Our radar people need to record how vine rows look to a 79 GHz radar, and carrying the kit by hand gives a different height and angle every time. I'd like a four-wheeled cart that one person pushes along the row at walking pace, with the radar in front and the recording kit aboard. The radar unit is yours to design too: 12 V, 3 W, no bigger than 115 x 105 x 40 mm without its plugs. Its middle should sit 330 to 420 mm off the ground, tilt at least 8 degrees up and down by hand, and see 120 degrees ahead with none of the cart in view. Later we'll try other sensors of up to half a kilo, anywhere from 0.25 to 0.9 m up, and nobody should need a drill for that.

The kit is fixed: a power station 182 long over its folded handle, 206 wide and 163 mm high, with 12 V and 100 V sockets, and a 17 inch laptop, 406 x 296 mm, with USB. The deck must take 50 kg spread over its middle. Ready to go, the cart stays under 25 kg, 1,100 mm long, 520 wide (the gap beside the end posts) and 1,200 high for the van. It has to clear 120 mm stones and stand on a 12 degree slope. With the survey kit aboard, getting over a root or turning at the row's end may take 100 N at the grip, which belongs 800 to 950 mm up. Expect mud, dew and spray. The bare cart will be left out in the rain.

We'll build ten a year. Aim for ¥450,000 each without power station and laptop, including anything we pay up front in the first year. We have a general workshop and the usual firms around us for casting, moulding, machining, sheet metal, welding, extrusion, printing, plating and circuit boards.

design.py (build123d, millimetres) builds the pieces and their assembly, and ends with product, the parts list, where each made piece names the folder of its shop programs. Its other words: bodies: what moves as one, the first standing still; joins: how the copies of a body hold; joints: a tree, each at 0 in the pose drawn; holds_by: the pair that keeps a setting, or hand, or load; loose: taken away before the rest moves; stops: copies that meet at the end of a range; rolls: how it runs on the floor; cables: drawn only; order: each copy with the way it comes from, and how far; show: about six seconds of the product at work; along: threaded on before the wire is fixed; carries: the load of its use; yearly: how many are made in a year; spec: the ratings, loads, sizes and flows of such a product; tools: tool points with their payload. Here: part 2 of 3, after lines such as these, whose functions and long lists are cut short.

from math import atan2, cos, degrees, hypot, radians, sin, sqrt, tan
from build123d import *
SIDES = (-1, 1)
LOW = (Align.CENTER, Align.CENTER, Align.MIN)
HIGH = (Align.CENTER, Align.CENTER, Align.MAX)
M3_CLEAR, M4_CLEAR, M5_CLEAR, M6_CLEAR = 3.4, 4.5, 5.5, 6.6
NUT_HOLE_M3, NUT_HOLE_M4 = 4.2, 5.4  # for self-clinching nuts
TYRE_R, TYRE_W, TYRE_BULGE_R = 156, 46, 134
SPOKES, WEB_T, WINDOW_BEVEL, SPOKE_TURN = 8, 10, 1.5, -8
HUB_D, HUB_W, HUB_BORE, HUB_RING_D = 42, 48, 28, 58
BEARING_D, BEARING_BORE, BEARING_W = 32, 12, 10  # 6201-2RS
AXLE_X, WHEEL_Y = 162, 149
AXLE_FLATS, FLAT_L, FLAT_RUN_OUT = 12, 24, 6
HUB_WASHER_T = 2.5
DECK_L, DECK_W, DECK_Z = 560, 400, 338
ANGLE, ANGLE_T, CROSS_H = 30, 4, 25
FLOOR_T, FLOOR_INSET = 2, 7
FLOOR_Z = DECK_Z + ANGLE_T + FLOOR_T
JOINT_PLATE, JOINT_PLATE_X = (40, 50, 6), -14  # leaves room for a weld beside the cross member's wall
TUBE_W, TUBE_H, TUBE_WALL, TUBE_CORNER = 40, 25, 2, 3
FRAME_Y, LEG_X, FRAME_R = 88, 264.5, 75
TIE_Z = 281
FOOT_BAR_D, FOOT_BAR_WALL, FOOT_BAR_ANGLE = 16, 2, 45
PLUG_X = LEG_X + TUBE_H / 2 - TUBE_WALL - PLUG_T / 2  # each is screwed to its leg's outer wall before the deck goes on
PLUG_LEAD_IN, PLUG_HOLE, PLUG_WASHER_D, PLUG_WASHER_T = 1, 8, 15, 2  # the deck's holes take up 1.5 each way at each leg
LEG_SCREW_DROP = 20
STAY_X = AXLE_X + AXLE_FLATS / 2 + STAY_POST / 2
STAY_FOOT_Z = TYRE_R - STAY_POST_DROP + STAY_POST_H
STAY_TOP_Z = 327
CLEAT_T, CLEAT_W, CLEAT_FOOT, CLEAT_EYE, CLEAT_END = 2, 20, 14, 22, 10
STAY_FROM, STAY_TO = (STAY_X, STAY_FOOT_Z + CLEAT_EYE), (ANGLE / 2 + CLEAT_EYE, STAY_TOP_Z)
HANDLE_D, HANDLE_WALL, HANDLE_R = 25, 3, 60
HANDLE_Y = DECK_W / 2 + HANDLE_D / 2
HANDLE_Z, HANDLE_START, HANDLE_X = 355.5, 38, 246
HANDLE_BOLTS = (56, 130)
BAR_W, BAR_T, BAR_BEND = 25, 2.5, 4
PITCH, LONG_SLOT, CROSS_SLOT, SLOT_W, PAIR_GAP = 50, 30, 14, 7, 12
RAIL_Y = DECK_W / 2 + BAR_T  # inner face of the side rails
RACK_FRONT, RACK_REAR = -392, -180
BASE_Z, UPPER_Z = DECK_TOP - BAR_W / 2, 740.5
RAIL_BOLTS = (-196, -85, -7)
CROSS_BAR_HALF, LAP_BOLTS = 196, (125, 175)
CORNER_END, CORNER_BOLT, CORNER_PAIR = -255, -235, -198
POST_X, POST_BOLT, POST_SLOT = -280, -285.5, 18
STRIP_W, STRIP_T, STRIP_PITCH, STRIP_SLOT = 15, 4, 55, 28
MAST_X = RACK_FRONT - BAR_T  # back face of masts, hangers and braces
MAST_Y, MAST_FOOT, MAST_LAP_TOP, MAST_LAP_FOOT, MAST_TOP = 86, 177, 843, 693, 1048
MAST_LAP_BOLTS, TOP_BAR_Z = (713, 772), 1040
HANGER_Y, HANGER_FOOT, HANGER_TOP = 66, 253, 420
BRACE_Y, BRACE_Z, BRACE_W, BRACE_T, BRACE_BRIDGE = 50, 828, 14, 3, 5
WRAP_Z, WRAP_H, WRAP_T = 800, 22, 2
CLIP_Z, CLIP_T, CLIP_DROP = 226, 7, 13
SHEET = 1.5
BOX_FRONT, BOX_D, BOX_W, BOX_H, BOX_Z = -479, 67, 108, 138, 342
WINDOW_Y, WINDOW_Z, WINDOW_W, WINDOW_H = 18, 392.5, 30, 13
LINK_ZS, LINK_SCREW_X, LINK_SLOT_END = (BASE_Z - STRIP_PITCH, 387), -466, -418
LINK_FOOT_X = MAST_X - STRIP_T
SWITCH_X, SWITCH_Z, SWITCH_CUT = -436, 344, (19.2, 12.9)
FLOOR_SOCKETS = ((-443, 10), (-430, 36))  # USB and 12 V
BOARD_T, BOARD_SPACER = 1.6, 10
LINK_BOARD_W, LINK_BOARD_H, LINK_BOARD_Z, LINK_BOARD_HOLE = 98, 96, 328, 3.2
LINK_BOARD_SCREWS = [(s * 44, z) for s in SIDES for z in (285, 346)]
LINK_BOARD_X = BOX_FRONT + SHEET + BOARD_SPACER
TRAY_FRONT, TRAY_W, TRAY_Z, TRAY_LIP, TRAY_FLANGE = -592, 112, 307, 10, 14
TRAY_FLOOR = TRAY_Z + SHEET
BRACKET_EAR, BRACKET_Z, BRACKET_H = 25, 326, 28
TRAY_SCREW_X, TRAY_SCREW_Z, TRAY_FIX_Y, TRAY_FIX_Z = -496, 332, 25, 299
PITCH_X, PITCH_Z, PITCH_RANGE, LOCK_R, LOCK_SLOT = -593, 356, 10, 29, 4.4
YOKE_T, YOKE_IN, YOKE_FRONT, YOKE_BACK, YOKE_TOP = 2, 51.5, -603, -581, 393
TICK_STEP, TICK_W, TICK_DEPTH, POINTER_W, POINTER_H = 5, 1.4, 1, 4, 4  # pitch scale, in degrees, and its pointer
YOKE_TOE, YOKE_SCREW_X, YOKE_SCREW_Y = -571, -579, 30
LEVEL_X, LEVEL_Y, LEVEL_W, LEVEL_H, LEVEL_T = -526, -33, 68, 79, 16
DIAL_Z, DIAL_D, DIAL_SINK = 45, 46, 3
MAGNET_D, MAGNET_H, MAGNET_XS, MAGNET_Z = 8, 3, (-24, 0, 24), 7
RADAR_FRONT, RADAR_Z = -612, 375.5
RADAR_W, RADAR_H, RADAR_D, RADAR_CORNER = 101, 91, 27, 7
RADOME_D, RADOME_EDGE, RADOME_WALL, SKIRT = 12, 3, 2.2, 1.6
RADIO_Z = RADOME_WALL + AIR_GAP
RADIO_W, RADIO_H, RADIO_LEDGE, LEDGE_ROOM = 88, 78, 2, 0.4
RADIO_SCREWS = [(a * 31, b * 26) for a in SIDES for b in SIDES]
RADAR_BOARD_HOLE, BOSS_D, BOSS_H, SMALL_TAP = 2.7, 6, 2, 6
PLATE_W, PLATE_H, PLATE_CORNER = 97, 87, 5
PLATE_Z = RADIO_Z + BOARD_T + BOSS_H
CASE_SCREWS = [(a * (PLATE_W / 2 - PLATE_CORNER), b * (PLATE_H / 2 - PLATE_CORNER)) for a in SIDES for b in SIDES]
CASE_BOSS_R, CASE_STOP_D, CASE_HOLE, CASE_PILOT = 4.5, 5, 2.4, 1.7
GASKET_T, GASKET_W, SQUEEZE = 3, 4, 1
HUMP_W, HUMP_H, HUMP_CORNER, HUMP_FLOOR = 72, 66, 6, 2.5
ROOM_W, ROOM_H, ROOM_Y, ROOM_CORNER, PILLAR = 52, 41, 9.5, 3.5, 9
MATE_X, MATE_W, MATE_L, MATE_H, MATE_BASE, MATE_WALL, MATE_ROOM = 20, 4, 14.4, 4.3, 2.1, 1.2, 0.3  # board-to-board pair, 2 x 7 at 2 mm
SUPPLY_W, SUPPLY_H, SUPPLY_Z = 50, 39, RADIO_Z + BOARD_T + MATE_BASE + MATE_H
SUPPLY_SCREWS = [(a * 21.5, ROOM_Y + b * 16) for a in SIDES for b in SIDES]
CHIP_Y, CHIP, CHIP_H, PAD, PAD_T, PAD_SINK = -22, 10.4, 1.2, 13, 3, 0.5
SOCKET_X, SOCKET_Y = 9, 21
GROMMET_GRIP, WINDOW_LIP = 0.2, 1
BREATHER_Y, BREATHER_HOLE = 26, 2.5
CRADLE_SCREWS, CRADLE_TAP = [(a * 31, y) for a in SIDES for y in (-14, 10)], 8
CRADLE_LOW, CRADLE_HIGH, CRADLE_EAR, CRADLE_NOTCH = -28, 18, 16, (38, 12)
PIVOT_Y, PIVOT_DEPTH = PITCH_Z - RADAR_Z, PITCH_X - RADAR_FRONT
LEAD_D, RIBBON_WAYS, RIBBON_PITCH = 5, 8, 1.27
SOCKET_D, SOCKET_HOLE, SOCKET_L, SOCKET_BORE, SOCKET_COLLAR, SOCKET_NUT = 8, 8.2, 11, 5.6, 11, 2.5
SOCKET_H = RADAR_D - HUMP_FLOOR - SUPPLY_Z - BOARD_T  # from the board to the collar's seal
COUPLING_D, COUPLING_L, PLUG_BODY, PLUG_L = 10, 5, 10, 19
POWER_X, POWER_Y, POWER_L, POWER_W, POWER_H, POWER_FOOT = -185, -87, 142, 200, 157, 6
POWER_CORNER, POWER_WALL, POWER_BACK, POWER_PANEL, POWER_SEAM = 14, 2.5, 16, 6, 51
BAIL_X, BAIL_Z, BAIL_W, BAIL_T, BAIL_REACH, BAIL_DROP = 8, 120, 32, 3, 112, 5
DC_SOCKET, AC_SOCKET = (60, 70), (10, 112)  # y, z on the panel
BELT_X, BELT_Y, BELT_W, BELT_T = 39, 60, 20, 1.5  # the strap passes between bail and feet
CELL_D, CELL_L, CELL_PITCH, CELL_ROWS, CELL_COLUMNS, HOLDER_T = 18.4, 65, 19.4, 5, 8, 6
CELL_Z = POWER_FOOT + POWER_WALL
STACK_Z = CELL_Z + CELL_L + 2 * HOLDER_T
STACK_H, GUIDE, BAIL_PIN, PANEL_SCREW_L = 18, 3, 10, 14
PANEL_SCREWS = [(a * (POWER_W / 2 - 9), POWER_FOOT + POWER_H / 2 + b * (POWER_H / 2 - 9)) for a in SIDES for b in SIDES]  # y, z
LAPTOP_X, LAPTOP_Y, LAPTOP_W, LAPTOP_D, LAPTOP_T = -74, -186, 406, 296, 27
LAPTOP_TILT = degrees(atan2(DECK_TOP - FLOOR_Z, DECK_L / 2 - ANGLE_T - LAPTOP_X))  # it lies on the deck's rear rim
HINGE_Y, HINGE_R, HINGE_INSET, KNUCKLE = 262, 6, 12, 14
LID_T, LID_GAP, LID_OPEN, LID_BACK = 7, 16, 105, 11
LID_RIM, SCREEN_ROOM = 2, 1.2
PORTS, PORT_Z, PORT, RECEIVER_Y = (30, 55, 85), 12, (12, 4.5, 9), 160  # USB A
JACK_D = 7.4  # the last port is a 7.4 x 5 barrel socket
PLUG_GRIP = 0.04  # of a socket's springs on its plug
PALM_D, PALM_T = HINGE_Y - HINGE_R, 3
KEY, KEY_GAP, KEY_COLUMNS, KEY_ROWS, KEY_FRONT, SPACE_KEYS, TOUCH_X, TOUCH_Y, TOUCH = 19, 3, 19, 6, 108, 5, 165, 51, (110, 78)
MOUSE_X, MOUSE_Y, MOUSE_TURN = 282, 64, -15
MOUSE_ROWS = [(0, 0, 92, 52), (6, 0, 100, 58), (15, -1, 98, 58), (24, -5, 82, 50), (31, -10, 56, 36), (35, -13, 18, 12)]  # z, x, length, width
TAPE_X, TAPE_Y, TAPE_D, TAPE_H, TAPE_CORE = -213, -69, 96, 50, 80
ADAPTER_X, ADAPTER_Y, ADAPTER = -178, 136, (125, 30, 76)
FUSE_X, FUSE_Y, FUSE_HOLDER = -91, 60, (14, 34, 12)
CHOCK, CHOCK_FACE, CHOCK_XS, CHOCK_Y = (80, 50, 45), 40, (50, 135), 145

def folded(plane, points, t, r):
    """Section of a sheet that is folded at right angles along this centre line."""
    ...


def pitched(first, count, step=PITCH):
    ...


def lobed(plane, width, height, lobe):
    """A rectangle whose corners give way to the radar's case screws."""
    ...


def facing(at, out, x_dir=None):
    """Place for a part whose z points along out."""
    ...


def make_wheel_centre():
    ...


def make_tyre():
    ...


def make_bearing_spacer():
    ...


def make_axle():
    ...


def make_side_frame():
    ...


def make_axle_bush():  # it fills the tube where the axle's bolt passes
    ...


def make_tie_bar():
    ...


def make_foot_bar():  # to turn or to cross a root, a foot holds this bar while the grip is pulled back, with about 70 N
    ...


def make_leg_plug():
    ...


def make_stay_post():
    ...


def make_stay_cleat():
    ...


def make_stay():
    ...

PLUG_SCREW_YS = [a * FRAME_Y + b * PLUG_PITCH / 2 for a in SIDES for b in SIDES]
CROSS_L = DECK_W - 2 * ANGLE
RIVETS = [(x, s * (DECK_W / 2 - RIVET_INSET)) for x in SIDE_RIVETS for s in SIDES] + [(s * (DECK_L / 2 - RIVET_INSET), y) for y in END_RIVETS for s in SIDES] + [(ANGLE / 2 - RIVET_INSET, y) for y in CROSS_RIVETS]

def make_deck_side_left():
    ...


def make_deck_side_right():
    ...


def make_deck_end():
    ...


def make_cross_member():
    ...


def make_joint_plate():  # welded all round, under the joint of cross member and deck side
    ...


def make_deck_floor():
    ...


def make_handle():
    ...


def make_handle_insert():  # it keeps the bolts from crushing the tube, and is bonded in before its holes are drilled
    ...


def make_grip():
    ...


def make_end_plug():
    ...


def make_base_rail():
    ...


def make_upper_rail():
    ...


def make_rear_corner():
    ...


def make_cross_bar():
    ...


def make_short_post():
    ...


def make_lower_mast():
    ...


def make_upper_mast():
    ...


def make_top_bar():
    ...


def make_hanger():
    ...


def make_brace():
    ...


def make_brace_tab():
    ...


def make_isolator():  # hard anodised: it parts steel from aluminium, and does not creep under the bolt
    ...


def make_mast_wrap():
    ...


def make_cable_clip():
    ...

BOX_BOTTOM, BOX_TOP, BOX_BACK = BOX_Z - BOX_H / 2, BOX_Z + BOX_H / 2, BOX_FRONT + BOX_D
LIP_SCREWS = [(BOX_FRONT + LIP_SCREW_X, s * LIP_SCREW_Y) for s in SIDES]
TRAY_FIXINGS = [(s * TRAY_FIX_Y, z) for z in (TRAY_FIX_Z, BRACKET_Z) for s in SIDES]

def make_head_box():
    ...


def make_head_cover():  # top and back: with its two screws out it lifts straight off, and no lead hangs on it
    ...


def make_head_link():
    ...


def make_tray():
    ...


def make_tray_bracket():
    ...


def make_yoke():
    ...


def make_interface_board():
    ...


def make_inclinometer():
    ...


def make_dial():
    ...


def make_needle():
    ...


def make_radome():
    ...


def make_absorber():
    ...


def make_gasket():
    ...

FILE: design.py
def supply_room(plane, pillars):
    """Outline of the pocket for the supply board, above or between its four pillars."""
    with BuildSketch(plane) as room:
        with Locations((0, ROOM_Y)):
            Rectangle(ROOM_W, ROOM_H)
            if pillars:
                with GridLocations(ROOM_W - PILLAR, ROOM_H - PILLAR, 2, 2):
                    Rectangle(PILLAR, PILLAR, mode=Mode.SUBTRACT)
        fillet(room.vertices(), ROOM_CORNER)
    return room.sketch


def make_radar_back():
    pillar_z, floor_z = SUPPLY_Z + BOARD_T, RADAR_D - HUMP_FLOOR
    with BuildPart() as p:
        with BuildSketch(Plane.XY.offset(PLATE_Z)):
            RectangleRounded(PLATE_W, PLATE_H, PLATE_CORNER)
        extrude(amount=RADOME_D - PLATE_Z)
        with BuildSketch(Plane.XY.offset(RADOME_D)):
            RectangleRounded(HUMP_W, HUMP_H, HUMP_CORNER)
        extrude(amount=RADAR_D - RADOME_D)
        extrude(supply_room(Plane.XY.offset(PLATE_Z), False), amount=pillar_z - PLATE_Z, mode=Mode.SUBTRACT)
        extrude(supply_room(Plane.XY.offset(pillar_z), True), amount=floor_z - pillar_z, mode=Mode.SUBTRACT)
        with BuildSketch(Plane.XY.offset(PLATE_Z)):  # seat of the thermal pad
            with Locations((0, CHIP_Y)):
                RectangleRounded(PAD, PAD, ROOM_CORNER)
        extrude(amount=PAD_SINK, mode=Mode.SUBTRACT)
        with Locations(*[(x, y, PLATE_Z - BOSS_H) for x, y in RADIO_SCREWS]):
            Cylinder(BOSS_D / 2, BOSS_H, align=LOW)
            Cylinder(1.25, SMALL_TAP, align=LOW, mode=Mode.SUBTRACT)  # M2.5
        with Locations(*[(x, y, pillar_z) for x, y in SUPPLY_SCREWS]):
            Cylinder(1.25, SMALL_TAP, align=LOW, mode=Mode.SUBTRACT)  # M2.5
        with Locations(*[(x, y, RADAR_D) for x, y in CRADLE_SCREWS]):
            Cylinder(2, CRADLE_TAP, align=HIGH, mode=Mode.SUBTRACT)  # M4
        with BuildSketch():
            with Locations(*CASE_SCREWS):
                Circle(CASE_HOLE / 2)
            with Locations((-SOCKET_X, SOCKET_Y), (SOCKET_X, SOCKET_Y)):
                Circle(SOCKET_HOLE / 2)
            with Locations((0, BREATHER_Y)):
                Circle(BREATHER_HOLE / 2)
        extrude(amount=RADAR_D, mode=Mode.SUBTRACT)
    return p.part


def make_radio_board():
    with BuildPart() as p:
        with BuildSketch():
            add(lobed(Plane.XY, RADIO_W, RADIO_H, CASE_BOSS_R + 0.5))
            with Locations(*RADIO_SCREWS):
                Circle(RADAR_BOARD_HOLE / 2, mode=Mode.SUBTRACT)
        extrude(amount=BOARD_T)
    return p.part


def make_supply_board():
    with BuildPart() as p:
        with BuildSketch():
            with Locations((0, ROOM_Y)):
                RectangleRounded(SUPPLY_W, SUPPLY_H, 3)
            with Locations(*SUPPLY_SCREWS):
                Circle(RADAR_BOARD_HOLE / 2, mode=Mode.SUBTRACT)
        extrude(amount=BOARD_T)
    return p.part


def make_cradle():
    back, side, tip = RADAR_D + SHEET / 2, YOKE_IN - SHEET / 2, RADAR_D + SHEET - CRADLE_EAR
    with BuildPart() as p:
        extrude(folded(Plane.XZ.offset(-CRADLE_LOW), [(-side, tip), (-side, back), (side, back), (side, tip)], SHEET, SHEET), amount=CRADLE_HIGH - CRADLE_LOW, dir=(0, 1, 0))
        fillet(p.edges().filter_by(Axis.X).group_by(Axis.Z)[0], 2)
        for s in SIDES:  # pointers of the pitch scale
            with BuildSketch(Plane.YZ.offset(s * side)):
                with Locations((CRADLE_HIGH, PIVOT_DEPTH)):
                    Polygon((0, -POINTER_W / 2), (POINTER_H, -0.4), (POINTER_H, 0.4), (0, POINTER_W / 2), align=None)
            extrude(amount=SHEET / 2, both=True)
        with BuildSketch(Plane.XY.offset(RADAR_D)):
            with Locations(*CRADLE_SCREWS):
                Circle(M4_CLEAR / 2)
            with Locations((0, CRADLE_HIGH)):  # room for the sockets
                RectangleRounded(*CRADLE_NOTCH, 3)
        extrude(amount=SHEET, mode=Mode.SUBTRACT)
        with Locations((0, PIVOT_Y, PIVOT_DEPTH), (0, PIVOT_Y + LOCK_R, PIVOT_DEPTH)):
            Cylinder(NUT_HOLE_M4 / 2, 2 * YOKE_IN, rotation=(0, 90, 0), mode=Mode.SUBTRACT)
    return p.part


def make_stack_header():  # its shroud finds the socket blind; the contacts are left out
    width, length, height = MATE_W + 2 * MATE_ROOM, MATE_L + 2 * MATE_ROOM, MATE_BASE + MATE_H - MATE_ROOM
    with BuildPart() as p:
        Box(width + 2 * MATE_WALL, length + 2 * MATE_WALL, height, align=LOW)
        with Locations((0, 0, MATE_BASE)):
            Box(width, length, height, align=LOW, mode=Mode.SUBTRACT)
        chamfer(p.faces().sort_by(Axis.Z)[-1].inner_wires()[0].edges(), 0.8)
    return p.part


def make_m8_socket():  # about the inside of its wall; key, contacts and the collar's seal are left out
    with BuildPart() as p:
        Cylinder(SOCKET_COLLAR / 2, SOCKET_H, align=HIGH)
        Cylinder(SOCKET_D / 2, SOCKET_L, align=LOW)
        chamfer(p.edges().sort_by(Axis.Z)[-1], 0.5)
        with Locations((0, 0, SOCKET_L)):
            Cylinder(SOCKET_BORE / 2, COUPLING_L + 1, align=HIGH, mode=Mode.SUBTRACT)
    return p.part


def make_m8_plug(lead_w, lead_t):  # about the socket's mouth; its coupling nut takes the pull of the lead
    with BuildPart() as p:
        Cylinder(COUPLING_D / 2, COUPLING_L, align=HIGH)
        Cylinder(SOCKET_D / 2, COUPLING_L, align=HIGH, mode=Mode.SUBTRACT)
        Cylinder(SOCKET_BORE / 2 - 0.1, COUPLING_L, align=HIGH)
        Cylinder(COUPLING_D / 2, PLUG_BODY, align=LOW)
        with BuildSketch(Plane.XY.offset(PLUG_BODY)):  # boot
            Circle(COUPLING_D / 2 - 0.5)
        with BuildSketch(Plane.XY.offset(PLUG_L)):
            Ellipse(lead_w / 2 + 1, lead_t / 2 + 1)
        loft()
    return p.part


def make_window_grommet():  # it only lines the slot's edge, and the ribbon's plug passes through
    with BuildPart() as p:
        with BuildSketch():
            RectangleRounded(WINDOW_W + 2 * GROMMET_GRIP, WINDOW_H + 2 * GROMMET_GRIP, 1)
        extrude(amount=SHEET)
        with BuildSketch(Plane.XY.offset(-WINDOW_LIP), Plane.XY.offset(SHEET)):
            RectangleRounded(WINDOW_W + 2 * WINDOW_LIP, WINDOW_H + 2 * WINDOW_LIP, 2)
        extrude(amount=WINDOW_LIP)
        Box(WINDOW_W - 2 * WINDOW_LIP, WINDOW_H - 2 * WINDOW_LIP, 4 * SHEET, mode=Mode.SUBTRACT)
    return p.part


def slab(length, width, height, corner=0):
    with BuildPart() as p:
        with BuildSketch():
            RectangleRounded(length, width, corner) if corner else Rectangle(length, width)
        extrude(amount=height)
    return p.part


def ring(d, bore, height):
    with BuildPart() as p:
        Cylinder(d / 2, height, align=LOW)
        if bore:
            Cylinder(bore / 2, height, align=LOW, mode=Mode.SUBTRACT)
    return p.part


# ---- power station, laptop and what lies on them ----

def power_section(x, inset=0):
    with BuildSketch(Plane.YZ.offset(x)) as section:
        with Locations((0, POWER_FOOT + POWER_H / 2)):
            RectangleRounded(POWER_W - 2 * inset, POWER_H - 2 * inset, POWER_CORNER - inset)
    return section.sketch


def make_power_shell():
    with BuildPart() as p:
        extrude(power_section(0), amount=POWER_L / 2, both=True)
        extrude(power_section(0, POWER_WALL), amount=POWER_L / 2, both=True, mode=Mode.SUBTRACT)
        with Locations((0, 0, 0)), GridLocations(POWER_L - 22, POWER_W - 44, 2, 2):
            Cylinder(7, POWER_FOOT + 1, align=LOW)
        for s in SIDES:
            with BuildSketch(Plane.XZ.offset(s * POWER_W / 2)):  # seam between the halves, and their screws
                with Locations((0, POWER_SEAM)):
                    Rectangle(POWER_L, 1)
                    with GridLocations(POWER_L - 39, 17, 2, 2):
                        Circle(2.2)
            extrude(amount=0.8, both=True, mode=Mode.SUBTRACT)
        with BuildSketch(Plane.YZ):  # guides of the upper board and ports of the panel's screws
            with Locations((0, STACK_Z + STACK_H + BOARD_T / 2)), GridLocations(POWER_W - 2 * POWER_WALL - GUIDE, BOARD_T + GUIDE, 2, 2):
                Rectangle(GUIDE, GUIDE)
            with Locations(*PANEL_SCREWS):
                Circle(5)
                Circle(1.5, mode=Mode.SUBTRACT)
        extrude(amount=POWER_L / 2, both=True)
        with Locations((BAIL_X, 0, BAIL_Z)):
            Cylinder(BAIL_PIN / 2 - 0.02, POWER_W, rotation=(90, 0, 0), mode=Mode.SUBTRACT)
    return p.part


def make_power_back():
    x = -POWER_L / 2
    with BuildPart() as p:
        extrude(power_section(x), amount=-POWER_BACK)
        fillet(p.faces().sort_by(Axis.X)[0].edges(), 6)
        extrude(power_section(x, POWER_WALL + 1), amount=POWER_WALL - POWER_BACK, mode=Mode.SUBTRACT)
        with BuildSketch(Plane.YZ.offset(x - POWER_BACK)):  # louvres
            with Locations(*[(0, z) for z in pitched(22, 6, 6)]):
                SlotOverall(POWER_W - 28, 2.5)
        extrude(amount=POWER_WALL + 1, mode=Mode.SUBTRACT)
    return p.part


def make_power_panel():
    x = POWER_L / 2
    with BuildPart() as p:
        extrude(power_section(x, 1), amount=POWER_PANEL)
        fillet(p.faces().sort_by(Axis.X)[-1].edges(), 3)
        with BuildSketch(Plane.YZ.offset(x + POWER_PANEL)):
            with Locations(DC_SOCKET):  # barrel socket 5.5 x 2.1
                Circle(2.75)
            with Locations(AC_SOCKET), GridLocations(12.7, 0, 2, 1):  # JIS C 8303 outlet
                Rectangle(1.5, 6.3)
            with Locations((-50, 70)), GridLocations(22, 14, 2, 2):
                Rectangle(*PORT[:2])
            with Locations(*PANEL_SCREWS):
                Circle(M3_CLEAR / 2)
        extrude(amount=-POWER_PANEL, mode=Mode.SUBTRACT)
        with Locations((x + POWER_PANEL, -50, 115)):  # display
            Box(1.6, 54, 28, mode=Mode.SUBTRACT)
    return p.part


def make_power_bail():
    side = (POWER_W + BAIL_T) / 2
    with BuildPart() as p:
        extrude(folded(Plane.XY, [(0, -side), (BAIL_T / 2 - BAIL_REACH, -side), (BAIL_T / 2 - BAIL_REACH, side), (0, side)], BAIL_T, 12), amount=BAIL_W / 2, both=True)
        with Locations((0, -side), (0, side)):
            Cylinder(BAIL_W / 2, BAIL_T, rotation=(90, 0, 0))
        with GridLocations(0, POWER_W - POWER_WALL, 1, 2):  # stiff pivots
            Cylinder(BAIL_PIN / 2, POWER_WALL, rotation=(90, 0, 0))
        for s in SIDES:  # rim of the pivot's cap
            with BuildSketch(Plane.XZ.offset(s * (side + BAIL_T / 2))):
                Circle(11)
                Circle(10, mode=Mode.SUBTRACT)
            extrude(amount=0.8, both=True, mode=Mode.SUBTRACT)
    return p.part


def make_cell_block():  # 4S10P of 18650 cells between two holders
    with BuildPart() as p:
        with Locations((0, 0, HOLDER_T / 2), (0, 0, CELL_L + 1.5 * HOLDER_T)):
            Box(CELL_ROWS * CELL_PITCH + 4, CELL_COLUMNS * CELL_PITCH + 4, HOLDER_T)
        with Locations((0, 0, HOLDER_T)), GridLocations(CELL_PITCH, CELL_PITCH, CELL_ROWS, CELL_COLUMNS):
            Cylinder(CELL_D / 2, CELL_L, align=LOW)
    return p.part


def make_power_boards():  # protection board below, DC and inverter board above
    with BuildPart() as p:
        with GridLocations(86, 146, 2, 2):
            Cylinder(3, STACK_H, align=LOW)
        with Locations((0, 0, 4)):
            Box(96, 156, BOARD_T, align=LOW)
            with GridLocations(0, 14, 1, 6):
                Box(10, 8, 6, align=LOW)
        with Locations((0, 0, STACK_H)):
            Box(POWER_L, POWER_W - 2 * POWER_WALL - 0.4, BOARD_T, align=LOW)
        with Locations((0, 0, STACK_H)), Locations((40, -55), (40, -20), (40, 15), (0, 60)):  # chokes
            Cylinder(12, 14, align=LOW)
        with Locations((0, -20, STACK_H)):  # transformer
            Box(32, 36, 30, align=LOW)
        with Locations((0, 0, STACK_H)), Locations((0, -62), (0, 20), (40, 60)):  # capacitors
            Cylinder(8, 27, align=LOW)
    return p.part


def make_power_sink():
    with BuildPart() as p:
        Box(30, 120, 5, align=LOW)
        with GridLocations(7, 0, 5, 1):
            Box(2, 120, 38, align=LOW)
    return p.part


def make_power_fan():
    with BuildPart() as p:
        add(slab(40, 40, 10, 3))
        Cylinder(19, 10, align=LOW, mode=Mode.SUBTRACT)
        Cylinder(9, 10, align=LOW)
        with PolarLocations(14, 7):
            Box(11, 1.5, 10, align=LOW)
    return p.part


def make_power_strap():  # round the power station and under the deck floor; its buckle is left out
    with BuildPart() as p:
        with BuildSketch(Plane.YZ.offset(BELT_X)):
            with Locations((0, POWER_FOOT + POWER_H / 2)):
                RectangleRounded(POWER_W + 2 * BELT_T, POWER_H + 2 * BELT_T, POWER_CORNER + BELT_T)
                RectangleRounded(POWER_W, POWER_H, POWER_CORNER, mode=Mode.SUBTRACT)
            with Locations((0, POWER_FOOT)):
                Rectangle(2 * BELT_Y + BELT_T, POWER_FOOT + FLOOR_T + BELT_T, align=(Align.CENTER, Align.MAX))
                Rectangle(2 * BELT_Y - BELT_T, POWER_FOOT + FLOOR_T, align=(Align.CENTER, Align.MAX), mode=Mode.SUBTRACT)
        extrude(amount=BELT_W / 2, both=True)
    return p.part


def make_laptop_base():
    with BuildPart() as p:
        with BuildSketch():
            RectangleRounded(LAPTOP_W, LAPTOP_D, 6, align=Align.MIN)
        extrude(amount=LAPTOP_T)
        chamfer(p.faces().sort_by(Axis.Z)[-1].edges(), 1.5)
        with Locations((0, 0, LAPTOP_T - PALM_T)):  # seat of the keyboard deck
            Box(LAPTOP_W, PALM_D, PALM_T, align=Align.MIN, mode=Mode.SUBTRACT)
        with Locations(*[(x, HINGE_Y, LAPTOP_T) for x in (HINGE_INSET + KNUCKLE / 2, LAPTOP_W - HINGE_INSET - KNUCKLE / 2)]):
            Box(KNUCKLE, 2 * HINGE_R - 2, HINGE_R, align=LOW)
            with Locations((0, 0, HINGE_R)):
                Cylinder(HINGE_R - 0.5, KNUCKLE, rotation=(0, 90, 0))
        with Locations(*[(x, LAPTOP_D, PORT_Z) for x in PORTS[:-1]]):
            Box(PORT[0], 2 * PORT[2], PORT[1], mode=Mode.SUBTRACT)
        with Locations((PORTS[-1], LAPTOP_D, PORT_Z)):
            Cylinder(JACK_D / 2, 2 * PORT[2], rotation=(90, 0, 0), mode=Mode.SUBTRACT)
        with Locations((LAPTOP_W, RECEIVER_Y, PORT_Z)):
            Box(2 * PORT[2], PORT[0], PORT[1], mode=Mode.SUBTRACT)
    return p.part


def make_laptop_deck():  # palm rest, keys and touch pad
    keys = [(LAPTOP_W / 2 + (i - (KEY_COLUMNS - 1) / 2) * KEY, KEY_FRONT + (j + 0.5) * KEY) for i in range(KEY_COLUMNS) for j in range(KEY_ROWS)]
    with BuildPart() as p:
        with BuildSketch() as outline:
            Rectangle(LAPTOP_W, PALM_D, align=Align.MIN)
            fillet(outline.vertices().group_by(Axis.Y)[0], 6)
        extrude(amount=PALM_T)
        chamfer(p.faces().sort_by(Axis.Z)[-1].edges(), 1)
        with BuildSketch(Plane.XY.offset(PALM_T)):
            with Locations((LAPTOP_W / 2, KEY_FRONT + KEY_ROWS * KEY / 2)):
                Rectangle(KEY_COLUMNS * KEY + KEY_GAP, KEY_ROWS * KEY + KEY_GAP)
            with Locations(*keys):
                Rectangle(KEY - KEY_GAP, KEY - KEY_GAP, mode=Mode.SUBTRACT)
            with Locations((LAPTOP_W / 2 - 2 * KEY, KEY_FRONT + KEY / 2)):  # space bar
                Rectangle(SPACE_KEYS * KEY - KEY_GAP, KEY - KEY_GAP, mode=Mode.SUBTRACT)
            with Locations((TOUCH_X, TOUCH_Y)):
                RectangleRounded(*TOUCH, 3)
        extrude(amount=-1, mode=Mode.SUBTRACT)
    return p.part


def screen_outline(z, inset):
    with BuildSketch(Plane.XY.offset(z)) as outline:
        with Locations((LAPTOP_W / 2, -(HINGE_Y + LID_GAP) / 2)):
            RectangleRounded(LAPTOP_W - 2 * inset, HINGE_Y - LID_GAP - 2 * inset, 5 - inset)
    return outline.sketch


def make_laptop_lid():  # as shut, about its hinge
    with BuildPart() as p:
        with BuildSketch(Plane.XY.offset(-HINGE_R)):
            with Locations((0, -HINGE_Y)):
                RectangleRounded(LAPTOP_W, HINGE_Y - LID_GAP, 5, align=Align.MIN)
        extrude(amount=LID_T)
        fillet(p.faces().sort_by(Axis.Z)[-1].edges(), 3)
        extrude(screen_outline(-HINGE_R, LID_RIM), amount=3, mode=Mode.SUBTRACT)
    return p.part


def make_laptop_screen():  # glass and bezel
    with BuildPart() as p:
        extrude(screen_outline(-HINGE_R, LID_RIM + SCREEN_ROOM), amount=3)
        with Locations((LAPTOP_W / 2, -(HINGE_Y + LID_GAP) / 2 - 4, -HINGE_R)):
            Box(382, 215, 1.2, mode=Mode.SUBTRACT)
    return p.part


def make_laptop_hinge():
    barrel = LAPTOP_W - 2 * (HINGE_INSET + KNUCKLE) - 0.2
    with BuildPart() as p:
        with Locations((LAPTOP_W / 2, 0, 0)):
            Cylinder(HINGE_R - 0.5, barrel, rotation=(0, 90, 0))
            with Locations((0, -LID_GAP / 2, -2.5)):
                Box(barrel, LID_GAP, 5)
    return p.part


def mouse_body(inset):
    with BuildPart() as p:
        for z, x, length, width in MOUSE_ROWS:
            with BuildSketch(Plane.XY.offset(z - inset * z / MOUSE_ROWS[-1][0])):
                with Locations((x, 0)):
                    Ellipse(length / 2 - inset, width / 2 - inset)
        loft()
    return p.part


def make_mouse():
    with BuildPart() as seams:
        with BuildSketch(Plane.XZ):  # the shell arches over the side grips
            with BuildLine(mode=Mode.PRIVATE):
                arch = ThreePointArc((-34, 3), (8, 19), (52, 7))
            SlotArc(arch, 1)
        extrude(amount=40, both=True)
        with Locations((25, 0, 30)):  # between the buttons
            Box(50, 1, 20)
        add(mouse_body(1), mode=Mode.SUBTRACT)
    with BuildPart() as p:
        add(mouse_body(0))
        add(seams.part, mode=Mode.SUBTRACT)
        with Locations((24, 0, 21)):  # wheel
            Cylinder(9, 6, rotation=(90, 0, 0))
    return p.part


def make_tape():
    with BuildPart() as p:
        add(ring(TAPE_D, TAPE_CORE, TAPE_H))
        fillet([e for e in p.edges().filter_by(GeomType.CIRCLE) if e.radius > TAPE_CORE / 2 + 1], 1)
    return p.part


def make_tape_core():  # with the card that closes its top
    with BuildPart() as p:
        Cylinder(TAPE_CORE / 2, TAPE_H, align=LOW)
        Cylinder(TAPE_CORE / 2 - 2, TAPE_H - 1, align=LOW, mode=Mode.SUBTRACT)
    return p.part


def make_adapter():
    with BuildPart() as p:
        Box(*ADAPTER, align=LOW)
        fillet(p.edges(), 4)
    return p.part


def make_chock():  # the cord that ties it to the handle is left out
    length, width, height = CHOCK
    with BuildPart() as p:
        with BuildSketch(Plane.XZ):
            Polygon((0, 0), (length, 0), (length, height), (height / tan(radians(CHOCK_FACE)), height), align=None)
        extrude(amount=width / 2, both=True)
    return p.part


def make_fuse_holder():
    with BuildPart() as p:
        Box(*FUSE_HOLDER, align=LOW)
        with Locations((0, 0, FUSE_HOLDER[2])):  # the cap pulls off
            Box(FUSE_HOLDER[0] - 2, 20, 14, align=LOW)
        fillet(p.edges().filter_by(Axis.Z), 2)
    return p.part


def make_usb_plug(body=26):
    with BuildPart() as p:
        Box(PORT[0], PORT[1] + PLUG_GRIP, PORT[2], align=HIGH)
        add(slab(16, 8, body, 2))
    return p.part


def make_jack_plug():
    with BuildPart() as p:
        Cylinder((JACK_D + PLUG_GRIP) / 2, PORT[2], align=HIGH)
        Cylinder(6, 26, align=LOW)
    return p.part


def make_dc_plug():
    with BuildPart() as p:
        Cylinder(2.75 + PLUG_GRIP / 2, POWER_PANEL + 3, align=HIGH)
        Cylinder(5.5, 14, align=LOW)
        with Locations((8, 0, 8)):
            Cylinder(4, 16, rotation=(0, 90, 0))
    return p.part


def make_ac_plug():
    with BuildPart() as p:
        with GridLocations(12.7, 0, 2, 1):
            Box(1.5 + PLUG_GRIP, 6.3, POWER_PANEL + 6, align=HIGH)
        add(slab(30, 18, 15, 4))
    return p.part


# ---- standard parts ----

BUTTON_HEADS = {4: (7.6, 2.2, 2.5), 5: (9.5, 2.75, 3), 6: (10.5, 3.3, 4)}  # ISO 7380: across, high, key
PAN_HEADS = {2.2: (4, 1.6), 2.5: (5, 2.1), 3: (5.6, 2.4)}  # ISO 7045 and ISO 7049
NUTS = {4: (7, 3.2), 5: (8, 4.7), 6: (10, 5.2), 12: (18, 10.8)}  # ISO 4032: across flats, high


def hexagon(flats, height, z=0):
    corner = flats / sqrt(3)
    with BuildPart() as p:
        with Locations((0, 0, z)):
            Cylinder(corner, height, align=LOW)
        chamfer(p.edges().filter_by(GeomType.CIRCLE), min(corner - flats / 2 - 0.05, height / 4))
        with BuildSketch(Plane.XY.offset(z)):
            RegularPolygon(corner - 0.01, 6)
        extrude(amount=height, mode=Mode.INTERSECT)
    return p.part


def shank(d, length):
    with BuildPart() as p:
        Cylinder(d / 2, length, align=HIGH)
        chamfer(p.edges().sort_by(Axis.Z)[0], d / 10)
    return p.part


def button_screw(d, length):
    across, high, key = BUTTON_HEADS[d]
    with BuildPart() as p:
        with BuildSketch(Plane.XZ):
            with BuildLine():
                Polyline((0.65 * key, high), (0, high), (0, 0), (across / 2, 0), (across / 2, 0.15 * high))
                RadiusArc((across / 2, 0.15 * high), (0.65 * key, high), -0.55 * across)
            make_face()
        revolve(axis=Axis.Z)
        with BuildSketch(Plane.XY.offset(high)):
            RegularPolygon(key / 2, 6, major_radius=False)
        extrude(amount=-0.6 * high, mode=Mode.SUBTRACT)
        add(shank(d, length))
    return p.part


def pan_screw(d, length):
    across, high = PAN_HEADS[d]
    with BuildPart() as p:
        Cylinder(across / 2, high, align=LOW)
        fillet(p.edges().sort_by(Axis.Z)[-1], high / 2)
        with Locations((0, 0, high)):
            Box(0.5 * across, 0.2 * d, high, mode=Mode.SUBTRACT)
            Box(0.2 * d, 0.5 * across, high, mode=Mode.SUBTRACT)
        add(shank(d, length))
    return p.part


def hex_bolt(d, length):
    with BuildPart() as p:
        add(hexagon(NUTS[d][0], 4))
        add(shank(d, length))
    return p.part


def nut(d, collar=0, dome=False):
    flats, high = NUTS[d]
    with BuildPart() as p:
        add(hexagon(flats, high))
        if collar:
            with Locations((0, 0, high)):
                Cylinder(0.47 * flats, collar, align=LOW)
            fillet(p.edges().sort_by(Axis.Z)[-1], 0.45 * flats if dome else collar / 3)
        Cylinder(d / 2, 7.2 if dome else high + collar, align=LOW, mode=Mode.SUBTRACT)
    return p.part


def flange_nut():  # DIN 6923 M6
    with BuildPart() as p:
        add(hexagon(10, 6))
        Cylinder(7.1, 1.1, align=LOW)
        Cylinder(3, 6, align=LOW, mode=Mode.SUBTRACT)
    return p.part


def hex_sleeve(flats, bore, height):
    with BuildPart() as p:
        add(hexagon(flats, height))
        Cylinder(bore / 2, height, align=LOW, mode=Mode.SUBTRACT)
    return p.part


def clinch_nut(d, across, high, hole):
    with BuildPart() as p:
        Cylinder(across / 2, high, align=LOW)
        Cylinder(hole / 2, 0.9, align=HIGH)
        Cylinder(d / 2, 4 * high, mode=Mode.SUBTRACT)
    return p.part


def make_rivet():
    grip = ANGLE_T + FLOOR_T
    with BuildPart() as p:
        with BuildSketch(Plane.XZ):
            with BuildLine():
                Polyline((3.5, 0), (2, 0), (2, -grip), (3.5, -grip))
                RadiusArc((3.5, -grip), (0, -grip - 2.4), 3.8)
                Line((0, -grip - 2.4), (0, 2.4))
                RadiusArc((0, 2.4), (3.5, 0), 3.8)
            make_face()
        revolve(axis=Axis.Z)
    return p.part


def make_outer_ring():  # with its seals
    with BuildPart() as p:
        add(ring(BEARING_D, 19, BEARING_W))
        with Locations((0, 0, 0), (0, 0, BEARING_W)):
            Cylinder(13.5, 0.6, mode=Mode.SUBTRACT)
    return p.part


def make_switch():
    with BuildPart() as p:
        Box(21, 15, 2, align=LOW)
        Box(19, 12.7, 11, align=HIGH)
        with GridLocations(7, 0, 2, 1):
            Box(0.8, 4.8, 17.1, align=HIGH)
        with BuildSketch(Plane.XZ):
            Polygon((-8, 2), (8, 2), (8, 5), (-8, 3), align=None)
        extrude(amount=5, both=True)
    return p.part


# ---- where things sit ----

X, Y, Z = Vector(1, 0, 0), Vector(0, 1, 0), Vector(0, 0, 1)

RADAR = facing((RADAR_FRONT, 0, RADAR_Z), X, Y)
RADIO = RADAR * Pos(0, 0, RADIO_Z + BOARD_T) * Rot(0, 180, 0)  # chip and antennas face the radome
RIBBON_SEAT, SERVICE_SEAT = (RADAR * Pos(x, SOCKET_Y, RADAR_D - HUMP_FLOOR) for x in (SOCKET_X, -SOCKET_X))
DATA_SEAT, FEED_SEAT = (facing((x, y, BOX_BOTTOM + SHEET), -Z, X) for x, y in FLOOR_SOCKETS)
SEATS = [(RIBBON_SEAT, HUMP_FLOOR), (SERVICE_SEAT, HUMP_FLOOR), (DATA_SEAT, SHEET), (FEED_SEAT, SHEET)]  # with the wall's thickness
POWER = Pos(POWER_X, POWER_Y, FLOOR_Z)
LAPTOP = Pos(LAPTOP_X, LAPTOP_Y, FLOOR_Z) * Rot(0, -LAPTOP_TILT, 0)
LID = LAPTOP * Pos(0, HINGE_Y, LAPTOP_T + HINGE_R) * Rot(-LID_OPEN, 0, 0)
LEVEL = facing((LEVEL_X, LEVEL_Y, TRAY_FLOOR), -Y, X)
WHEELS = {f"{end} {side} wheel": (a * AXLE_X, s) for a, end in zip(SIDES, ("front", "rear")) for s, side in zip(SIDES, ("left", "right"))}
HUBS = [facing((x, s * WHEEL_Y, TYRE_R), Y * s, X) * Rot(0, 0, SPOKE_TURN) for x, s in WHEELS.values()]
BEARINGS = [hub * Pos(0, 0, z) for hub in HUBS for z in (-HUB_W / 2, HUB_W / 2 - BEARING_W)]
HANDS = [Rot(180, 0, 0), Rot(0, 0, 0)]  # the same bar, turned over, serves both sides
FOOT_BAR_AT = (LEG_X - FRAME_R + FRAME_R * sin(radians(FOOT_BAR_ANGLE)), 0, TYRE_R + FRAME_R - FRAME_R * cos(radians(FOOT_BAR_ANGLE)))
PANEL_X = POWER_X + POWER_L / 2 + POWER_PANEL
DC_AT, AC_AT = (Vector(PANEL_X, POWER_Y + y, FLOOR_Z + z) for y, z in (DC_SOCKET, AC_SOCKET))
PORT_PLACES = [LAPTOP * facing((x, LAPTOP_D, PORT_Z), Y, X) for x in PORTS]


def in_radar(x, y, z):
    return (RADAR * Pos(x, y, z)).position


def on_front(y, z, x=MAST_X):
    """A strip that stands upright with its back at x."""
    return facing((x, y, z), -X, Z)


# Fastenings: stage, screw, nut, where the head bears, the way it faces, and the grip up to the nut.
# Screws in tapped holes, clinch nuts and dome nuts take medium thread locker; the four of the pitch clamp stay dry.
FASTENINGS = []


def fasten(stage, screw, at, out, nut_name=None, grip=0):
    FASTENINGS.append((stage, screw, nut_name, Vector(at), out, grip))


def rack_bolt(stage, at, out, grip):
    fasten(stage, "Screw M6x12" if grip <= 6 else "Screw M6x16" if grip <= 9 else "Screw M6x20", at, out, "Flange nut M6", grip)


for s in SIDES:
    for a in SIDES:
        fasten("axles", "Bolt M6x35", (a * AXLE_X, s * FRAME_Y, TYRE_R + TUBE_H / 2), Z, "Flange nut M6", TUBE_H)
        fasten("legs", "Screw M6x16", (a * (LEG_X + TUBE_H / 2), s * FRAME_Y, DECK_Z - LEG_SCREW_DROP), X * a)
    for y in PLUG_SCREW_YS:
        fasten("plugs", "Screw M5x16", (s * PLUG_X, y, FLOOR_Z + PLUG_WASHER_T), Z)
    for x in HANDLE_BOLTS:
        fasten("handle", "Bolt M6x35", (x, s * (HANDLE_Y + HANDLE_D / 2), HANDLE_Z), Y * s, "Flange nut M6", HANDLE_D + ANGLE_T)
    rack_bolt("rails", (RAIL_BOLTS[0], s * (RAIL_Y + BAR_T), BASE_Z), Y * s, ANGLE_T + 2 * BAR_T)
    for x in RAIL_BOLTS[1:]:
        rack_bolt("rails", (x, s * (DECK_W / 2 - ANGLE_T), BASE_Z), Y * -s, ANGLE_T + 2 * BAR_T)
    rack_bolt("posts", (POST_BOLT, s * DECK_W / 2, BASE_Z), Y * -s, 2 * BAR_T)
    rack_bolt("upper rails", (POST_BOLT, s * (RAIL_Y + BAR_T), UPPER_Z), Y * s, 2 * BAR_T)
    rack_bolt("corners", (CORNER_BOLT, s * (RAIL_Y - BAR_T), UPPER_Z), Y * -s, 2 * BAR_T)
    for b in SIDES:
        fasten("corners", "Screw M5x12", (CORNER_PAIR, s * (RAIL_Y - BAR_T), UPPER_Z + b * PAIR_GAP / 2), Y * -s, "Lock nut M5", 2 * BAR_T)
    for y in LAP_BOLTS:
        rack_bolt("base bar", (MAST_X, s * y, BASE_Z), -X, 2 * BAR_T)
    rack_bolt("upper bars", (MAST_X, s * LAP_BOLTS[1], UPPER_Z), -X, 2 * BAR_T)
    rack_bolt("upper bars", (RACK_FRONT + BAR_T, s * LAP_BOLTS[0], UPPER_Z), X, 2 * BAR_T)
    for y in LAP_BOLTS:
        rack_bolt("upper bars", (RACK_REAR, s * (y - 10), UPPER_Z), X, 2 * BAR_T)
    rack_bolt("lower masts", (MAST_X - STRIP_T, s * MAST_Y, BASE_Z), -X, STRIP_T + BAR_T)
    rack_bolt("lower masts", (MAST_X - STRIP_T, s * HANGER_Y, BASE_Z), -X, STRIP_T + BAR_T)
    for z in MAST_LAP_BOLTS:
        rack_bolt("upper masts", (MAST_X - 2 * STRIP_T, s * MAST_Y, z), -X, 2 * STRIP_T)
    rack_bolt("upper masts", (MAST_X - 2 * STRIP_T, s * MAST_Y, UPPER_Z), -X, 2 * STRIP_T + BAR_T)
    rack_bolt("top bar", (MAST_X - 2 * STRIP_T, s * MAST_Y, TOP_BAR_Z), -X, 2 * STRIP_T)
    rack_bolt("braces", (MAST_X - 2 * STRIP_T, s * MAST_Y, BRACE_Z), -X, 2 * STRIP_T + BRACE_T)
    rack_bolt("braces", (MAST_X - BRACE_T, s * BRACE_Y, UPPER_Z), -X, BRACE_T + BAR_T)
    fasten("braces", "Screw M6x12", (MAST_X + BRACE_T, s * BRACE_Y, BRACE_Z), X, "Dome nut M6", 2 * BRACE_T)
    for z in LINK_ZS:
        rack_bolt("head", (LINK_FOOT_X - SHEET, s * HANGER_Y, z), -X, SHEET + STRIP_T)
        fasten("links", "Screw M4x6", (LINK_SCREW_X, s * (BOX_W / 2 + SHEET), z), Y * s)
    fasten("bracket", "Screw M3x5", (BOX_FRONT - SHEET, s * TRAY_FIX_Y, BRACKET_Z), -X)
    fasten("tray", "Screw M3x5", (BOX_FRONT - SHEET, s * TRAY_FIX_Y, TRAY_FIX_Z), -X)
    fasten("tray", "Screw M3x5", (TRAY_SCREW_X, s * TRAY_W / 2, TRAY_SCREW_Z), Y * s)
    fasten("yoke", "Screw M4x10", (YOKE_SCREW_X, s * YOKE_SCREW_Y, TRAY_FLOOR + YOKE_T), Z, "Lock nut M4", YOKE_T + SHEET)
    fasten("pitch", "Pivot screw", (PITCH_X, s * (YOKE_IN + YOKE_T), PITCH_Z), Y * s)
    fasten("pitch", "Lock screw", (PITCH_X, s * (YOKE_IN + YOKE_T), PITCH_Z + LOCK_R), Y * s)
fasten("stay post", "Bolt M6x35", (AXLE_X - AXLE_FLATS / 2, 0, TYRE_R), -X)
fasten("cleats", "Screw M6x12", (STAY_X, 0, STAY_FOOT_Z + CLEAT_T), Z)
rack_bolt("cleats", (ANGLE / 2 + CLEAT_T, 0, STAY_TOP_Z), X, CLEAT_T + ANGLE_T)
for x, z in (STAY_FROM, STAY_TO):
    rack_bolt("stay", (x, -CLEAT_FOOT + CLEAT_T, z), Y, CLEAT_T + STRIP_T)
rack_bolt("clip", (MAST_X - STRIP_T - 2, -MAST_Y, CLIP_Z), -X, STRIP_T + 2)
for x, y in LIP_SCREWS:
    fasten("cover", "Screw M3x5", (x, y, BOX_TOP), Z)
for y, z in LINK_BOARD_SCREWS:
    fasten("spacers", "Screw M3x5", (BOX_FRONT, y, z), -X)
    fasten("interface", "Screw M3x5", (LINK_BOARD_X + BOARD_T, y, z), X)
for x, y in SUPPLY_SCREWS:
    fasten("supply", "Screw M2.5x6", in_radar(x, y, SUPPLY_Z), -X)
for x, y in RADIO_SCREWS:
    fasten("radio", "Screw M2.5x6", in_radar(x, y, RADIO_Z), -X)
for x, y in CASE_SCREWS:
    fasten("case", "Case screw", in_radar(x, y, RADOME_D), X)
for x, y in CRADLE_SCREWS:
    fasten("cradle", "Screw M4x8", in_radar(x, y, RADAR_D + SHEET), X)

# Self-clinching nuts: the piece that takes them, where they sit and the way their body faces.
CLINCH_M3 = [("Head box-1", (BOX_FRONT + SHEET, y, z), X) for y, z in TRAY_FIXINGS]
CLINCH_M3 += [("Head box-1", (x, y, BOX_TOP - 2 * SHEET), -Z) for x, y in LIP_SCREWS]
CLINCH_M3 += [("Tray bracket-1", (TRAY_SCREW_X, s * (TRAY_W / 2 - 2 * SHEET), TRAY_SCREW_Z), Y * -s) for s in SIDES]
CLINCH_M4 = [("Head box-1", (LINK_SCREW_X, s * (BOX_W / 2 - SHEET), z), Y * -s) for s in SIDES for z in LINK_ZS]
CLINCH_M4 += [("Cradle-1", (PITCH_X, s * (YOKE_IN - SHEET), z), Y * -s) for s in SIDES for z in (PITCH_Z, PITCH_Z + LOCK_R)]
CLINCHED = [(f"{name}-{k + 1}", host, out) for name, rows in (("Clinch nut M3", CLINCH_M3), ("Clinch nut M4", CLINCH_M4)) for k, (host, at, out) in enumerate(rows)]


def fitted(name, shape):
    """All copies of this screw or nut, in their places."""
    return [(facing(at, out) if screw == name else facing(at - out * grip, -out, X if abs(out.Y) else None)) * shape for stage, screw, nut_name, at, out, grip in FASTENINGS if name in (screw, nut_name)]


if __name__ == "__main__":
    wheel_centre, tyre, spacer, axle = make_wheel_centre(), make_tyre(), make_bearing_spacer(), make_axle()
    inner_ring, outer_ring = ring(18.4, BEARING_BORE, BEARING_W), make_outer_ring()
    hub_washer, hub_nut = ring(24, 13, HUB_WASHER_T), nut(12, collar=3.6)
    side_frame, tie_bar, bush, leg_plug, cleat = make_side_frame(), make_tie_bar(), make_axle_bush(), make_leg_plug(), make_stay_cleat()
    deck_end, rivet, insert, end_plug, isolator = make_deck_end(), make_rivet(), make_handle_insert(), make_end_plug(), make_isolator()
    base_rail, upper_rail, rear_corner, cross_bar, short_post = make_base_rail(), make_upper_rail(), make_rear_corner(), make_cross_bar(), make_short_post()
    lower_mast, upper_mast, hanger, brace, brace_tab = make_lower_mast(), make_upper_mast(), make_hanger(), make_brace(), make_brace_tab()
    head_link, socket, socket_nut, board_spacer = make_head_link(), make_m8_socket(), hex_sleeve(10, SOCKET_D, SOCKET_NUT), hex_sleeve(5.5, 3, BOARD_SPACER)
    clinch_m3, clinch_m4 = clinch_nut(3, 6.3, 1.5, NUT_HOLE_M3), clinch_nut(4, 7.9, 2, NUT_HOLE_M4)
    joint_plate, chock = make_joint_plate(), make_chock()
    plug_washer, usb_plug, magnet, panel_screw = ring(PLUG_WASHER_D, 5.3, PLUG_WASHER_T), make_usb_plug(), ring(MAGNET_D, 0, MAGNET_H), pan_screw(3, PANEL_SCREW_L)
    assembly = Compound(children=[
        *[Pos(0, s * FRAME_Y, 0) * side_frame for s in SIDES],  # Side frame
        *[Pos(0, s * FRAME_Y, TIE_Z) * tie_bar for s in SIDES],  # Tie bar
        *[facing((a * AXLE_X, s * FRAME_Y, TYRE_R), -Y, X) * bush for s in SIDES for a in SIDES],  # Axle bush
        facing(FOOT_BAR_AT, -Y, X) * make_foot_bar(),  # Foot bar-1
        *[facing((s * AXLE_X, 0, TYRE_R), -Y, X) * axle for s in SIDES],  # Axle
        *[hub * wheel_centre for hub in HUBS],  # Wheel centre
        *[hub * tyre for hub in HUBS],  # Tyre
        *[place * inner_ring for place in BEARINGS],  # Inner ring
        *[place * outer_ring for place in BEARINGS],  # Outer ring
        *[hub * Pos(0, 0, BEARING_W - HUB_W / 2) * spacer for hub in HUBS],  # Bearing spacer
        *[hub * Pos(0, 0, HUB_W / 2) * hub_washer for hub in HUBS],  # Hub washer
        *[hub * Pos(0, 0, HUB_W / 2 + HUB_WASHER_T) * hub_nut for hub in HUBS],  # Hub nut
        Pos(0, -DECK_W / 2, DECK_Z) * make_deck_side_left(),  # Deck side left-1
        Pos(0, DECK_W / 2, DECK_Z) * Rot(0, 0, 180) * make_deck_side_right(),  # Deck side right-1
        *[Pos(s * DECK_L / 2, 0, DECK_Z) * Rot(0, 0, s * 90) * deck_end for s in SIDES],  # Deck end
        facing((ANGLE / 2, 0, DECK_Z + ANGLE_T), -Z, -Y) * make_cross_member(),  # Cross member-1
        *[Pos(JOINT_PLATE_X, s * CROSS_L / 2, DECK_Z) * joint_plate for s in SIDES],  # Joint plate
        Pos(0, 0, DECK_Z + ANGLE_T) * make_deck_floor(),  # Deck floor-1
        *[Pos(x, y, FLOOR_Z) * rivet for x, y in RIVETS],  # Rivet
        *[Pos(a * PLUG_X, s * FRAME_Y, DECK_Z) * leg_plug for a in SIDES for s in SIDES],  # Leg plug
        *[Pos(s * PLUG_X, y, FLOOR_Z) * plug_washer for s in SIDES for y in PLUG_SCREW_YS],  # Deck washer
        Pos(STAY_X, 0, STAY_FOOT_Z) * make_stay_post(),  # Stay post-1
        Pos(STAY_X, 0, STAY_FOOT_Z) * cleat,  # Stay cleat-1
        Pos(ANGLE / 2, 0, STAY_TOP_Z) * Rot(0, 90, 0) * cleat,  # Stay cleat-2
        facing((STAY_FROM[0], -CLEAT_FOOT, STAY_FROM[1]), -Y, (STAY_TO[0] - STAY_FROM[0], 0, STAY_TO[1] - STAY_FROM[1])) * make_stay(),  # Stay-1
        Pos() * make_handle(),  # Handle-1
        *[facing((sum(HANDLE_BOLTS) / 2, s * HANDLE_Y, HANDLE_Z), X, Y) * insert for s in SIDES],  # Handle insert
        Pos() * make_grip(),  # Grip-1
        *[facing((HANDLE_START, s * HANDLE_Y, HANDLE_Z), -X) * end_plug for s in SIDES],  # End plug
        *[facing((x, s * DECK_W / 2, BASE_Z), Y * s) * isolator for s in SIDES for x in RAIL_BOLTS],  # Isolator
        *[Pos(0, 0, BASE_Z) * hand * base_rail for hand in HANDS],  # Base rail
        *[Pos(0, 0, UPPER_Z) * hand * upper_rail for hand in HANDS],  # Upper rail
        *[Pos(0, 0, UPPER_Z) * hand * rear_corner for hand in HANDS],  # Rear corner
        *[facing((POST_X, s * DECK_W / 2, (BASE_Z + UPPER_Z) / 2), Y * s, Z) * short_post for s in SIDES],  # Short post
        *[facing((x, 0, z), -X, Y) * cross_bar for x, z in ((RACK_FRONT, BASE_Z), (RACK_FRONT, UPPER_Z), (RACK_REAR - BAR_T, UPPER_Z))],  # Cross bar
        *[on_front(s * MAST_Y, BASE_Z) * lower_mast for s in SIDES],  # Lower mast
        *[on_front(s * MAST_Y, BASE_Z, MAST_X - STRIP_T) * upper_mast for s in SIDES],  # Upper mast
        facing((MAST_X, 0, TOP_BAR_Z), -X, Y) * make_top_bar(),  # Top bar-1
        *[on_front(s * HANGER_Y, BASE_Z) * hanger for s in SIDES],  # Hanger
        *[on_front(s * BRACE_Y, UPPER_Z) * brace for s in SIDES],  # Brace
        *[facing((MAST_X, s * (MAST_Y + BRACE_Y) / 2, BRACE_Z), X, Y) * brace_tab for s in SIDES],  # Brace tab
        Pos(MAST_X - STRIP_T, -MAST_Y, WRAP_Z) * make_mast_wrap(),  # Mast wrap-1
        facing((MAST_X - STRIP_T, -MAST_Y, CLIP_Z), -X, -Y) * make_cable_clip(),  # Cable clip-1
        Pos() * make_head_box(),  # Head box-1
        Pos() * make_head_cover(),  # Head cover-1
        *[Pos(0, 0, z) * hand * head_link for hand in HANDS for z in LINK_ZS],  # Head link
        *[facing((BOX_FRONT + SHEET, y, z), X) * board_spacer for y, z in LINK_BOARD_SCREWS],  # Board spacer
        facing((LINK_BOARD_X, 0, LINK_BOARD_Z), X, Y) * make_interface_board(),  # Interface board-1
        facing((SWITCH_X, BOX_W / 2, SWITCH_Z), Y, X) * make_switch(),  # Switch-1
        facing((BOX_FRONT, WINDOW_Y, WINDOW_Z), X, Y) * make_window_grommet(),  # Window grommet-1
        DATA_SEAT * socket,  # Data socket-1
        FEED_SEAT * socket,  # Feed socket-1
        DATA_SEAT * Pos(0, 0, SOCKET_L) * make_m8_plug(6, 6),  # Data plug-1
        FEED_SEAT * Pos(0, 0, SOCKET_L) * make_m8_plug(4, 4),  # Feed plug-1
        Pos() * make_tray_bracket(),  # Tray bracket-1
        Pos() * make_tray(),  # Tray-1
        Pos() * make_yoke(),  # Yoke-1
        LEVEL * make_inclinometer(),  # Inclinometer-1
        *[LEVEL * facing((x, 0, MAGNET_Z), Y) * magnet for x in MAGNET_XS],  # Magnet
        LEVEL * Pos(0, DIAL_Z, LEVEL_T - DIAL_SINK - 1) * make_dial(),  # Dial-1
        LEVEL * Pos(0, DIAL_Z, LEVEL_T - DIAL_SINK) * make_needle(),  # Needle-1
        RADAR * make_radome(),  # Radome-1
        RADAR * Pos(0, 0, RADOME_WALL) * make_absorber(),  # Absorber-1
        RADIO * make_radio_board(),  # Radio board-1
        RADIO * Pos(0, CHIP_Y, BOARD_T) * slab(CHIP, CHIP, CHIP_H),  # Radar chip-1
        RADAR * Pos(MATE_X, ROOM_Y, RADIO_Z + BOARD_T) * make_stack_header(),  # Stack header-1
        RADAR * Pos(MATE_X, ROOM_Y, SUPPLY_Z - MATE_H) * slab(MATE_W, MATE_L, MATE_H),  # Stack socket-1
        RADAR * Pos(0, CHIP_Y, PLATE_Z + PAD_SINK - PAD_T) * slab(PAD, PAD, PAD_T, ROOM_CORNER),  # Thermal pad-1
        RADAR * Pos(0, 0, PLATE_Z - GASKET_T) * make_gasket(),  # Gasket-1
        RADAR * Pos(0, 0, SUPPLY_Z) * make_supply_board(),  # Supply board-1
        RADAR * make_radar_back(),  # Radar back-1
        RIBBON_SEAT * socket,  # Ribbon socket-1
        SERVICE_SEAT * socket,  # Service socket-1
        *[seat * Pos(0, 0, wall) * socket_nut for seat, wall in SEATS],  # Socket nut
        RIBBON_SEAT * Pos(0, 0, SOCKET_L) * make_m8_plug(RIBBON_WAYS * RIBBON_PITCH, 2 * RIBBON_PITCH),  # Ribbon plug-1
        SERVICE_SEAT * Pos(0, 0, SOCKET_L) * make_m8_plug(LEAD_D, LEAD_D),  # Service plug-1
        RADAR * Pos(0, BREATHER_Y, RADAR_D) * ring(7, 0, 0.3),  # Breather-1
        RADAR * make_cradle(),  # Cradle-1
        POWER * make_power_shell(),  # Power station shell-1
        POWER * make_power_back(),  # Power station back-1
        POWER * make_power_panel(),  # Power station panel-1
        *[POWER * facing((POWER_L / 2 + POWER_PANEL, y, z), X) * panel_screw for y, z in PANEL_SCREWS],  # Power station screw
        POWER * Pos(BAIL_X, 0, BAIL_Z) * Rot(0, -BAIL_DROP, 0) * make_power_bail(),  # Power station bail-1
        POWER * Pos(0, 0, CELL_Z) * make_cell_block(),  # Cell block-1
        POWER * Pos(0, 0, STACK_Z) * make_power_boards(),  # Power station boards-1
        POWER * Pos(-42, -15, STACK_Z + STACK_H + BOARD_T) * make_power_sink(),  # Inverter heat sink-1
        POWER * facing((-40, 55, STACK_Z + STACK_H + BOARD_T + 20), Y, X) * make_power_fan(),  # Inverter fan-1
        POWER * make_power_strap(),  # Power station strap-1
        facing(DC_AT, X, Y) * make_dc_plug(),  # Barrel plug-1
        facing(AC_AT, X, Y) * make_ac_plug(),  # Mains plug-1
        Pos(TAPE_X, TAPE_Y, FLOOR_Z + POWER_FOOT + POWER_H) * make_tape(),  # Tape roll-1
        Pos(TAPE_X, TAPE_Y, FLOOR_Z + POWER_FOOT + POWER_H) * make_tape_core(),  # Tape core-1
        Pos(ADAPTER_X, ADAPTER_Y, FLOOR_Z) * make_adapter(),  # Adapter-1
        Pos(FUSE_X, FUSE_Y, FLOOR_Z) * make_fuse_holder(),  # Fuse holder-1
        *[Pos(x, CHOCK_Y, FLOOR_Z) * chock for x in CHOCK_XS],  # Chock
        LAPTOP * make_laptop_base(),  # Laptop base-1
        LAPTOP * Pos(0, 0, LAPTOP_T - PALM_T) * make_laptop_deck(),  # Laptop deck-1
        LID * make_laptop_lid(),  # Laptop lid-1
        LID * make_laptop_screen(),  # Laptop screen-1
        LID * make_laptop_hinge(),  # Laptop hinge-1
        *[place * usb_plug for place in PORT_PLACES[:-1]],  # USB plug
        PORT_PLACES[-1] * make_jack_plug(),  # Adapter plug-1
        LAPTOP * facing((LAPTOP_W, RECEIVER_Y, PORT_Z), X, Y) * make_usb_plug(52),  # Memory stick-1
        LAPTOP * Pos(MOUSE_X, MOUSE_Y, LAPTOP_T) * Rot(0, 0, MOUSE_TURN) * make_mouse(),  # Mouse-1
        *[facing(at, out) * clinch_m3 for host, at, out in CLINCH_M3],  # Clinch nut M3
        *[facing(at, out) * clinch_m4 for host, at, out in CLINCH_M4],  # Clinch nut M4
        *fitted("Bolt M6x35", hex_bolt(6, 35)),  # Bolt M6x35
        *fitted("Screw M6x20", button_screw(6, 20)),  # Screw M6x20
        *fitted("Screw M6x16", button_screw(6, 16)),  # Screw M6x16
        *fitted("Screw M6x12", button_screw(6, 12)),  # Screw M6x12
        *fitted("Screw M5x16", button_screw(5, 16)),  # Screw M5x16
        *fitted("Screw M5x12", button_screw(5, 12)),  # Screw M5x12
        *fitted("Screw M4x10", button_screw(4, 10)),  # Screw M4x10
        *fitted("Screw M4x8", button_screw(4, 8)),  # Screw M4x8
        *fitted("Screw M4x6", button_screw(4, 6)),  # Screw M4x6
        *fitted("Pivot screw", button_screw(4, 6)),  # Pivot screw
        *fitted("Lock screw", button_screw(4, 6)),  # Lock screw
        *fitted("Screw M3x5", pan_screw(3, 5)),  # Screw M3x5
        *fitted("Screw M2.5x6", pan_screw(2.5, 6)),  # Screw M2.5x6
        *fitted("Case screw", pan_screw(2.2, 9.5)),  # Case screw
        *fitted("Flange nut M6", flange_nut()),  # Flange nut M6
        *fitted("Dome nut M6", nut(6, collar=6.8, dome=True)),  # Dome nut M6
        *fitted("Lock nut M5", nut(5, collar=1.5)),  # Lock nut M5
        *fitted("Lock nut M4", nut(4, collar=1.8)),  # Lock nut M4
    ])


# ---- the product ----

def made(folder, material, finish, **more):
    return {"folder": folder, "material": material, "finish": finish, **more}


def bought(name, finish, material, grams, **more):
    return {"bought": name, "finish": finish, "material": material, "grams": grams, **more}


def thread(d, pitch, start, end, male=False):
    return {"male": male, "d": d, "pitch": pitch, "from": [0, 0, start], "to": [0, 0, end]}
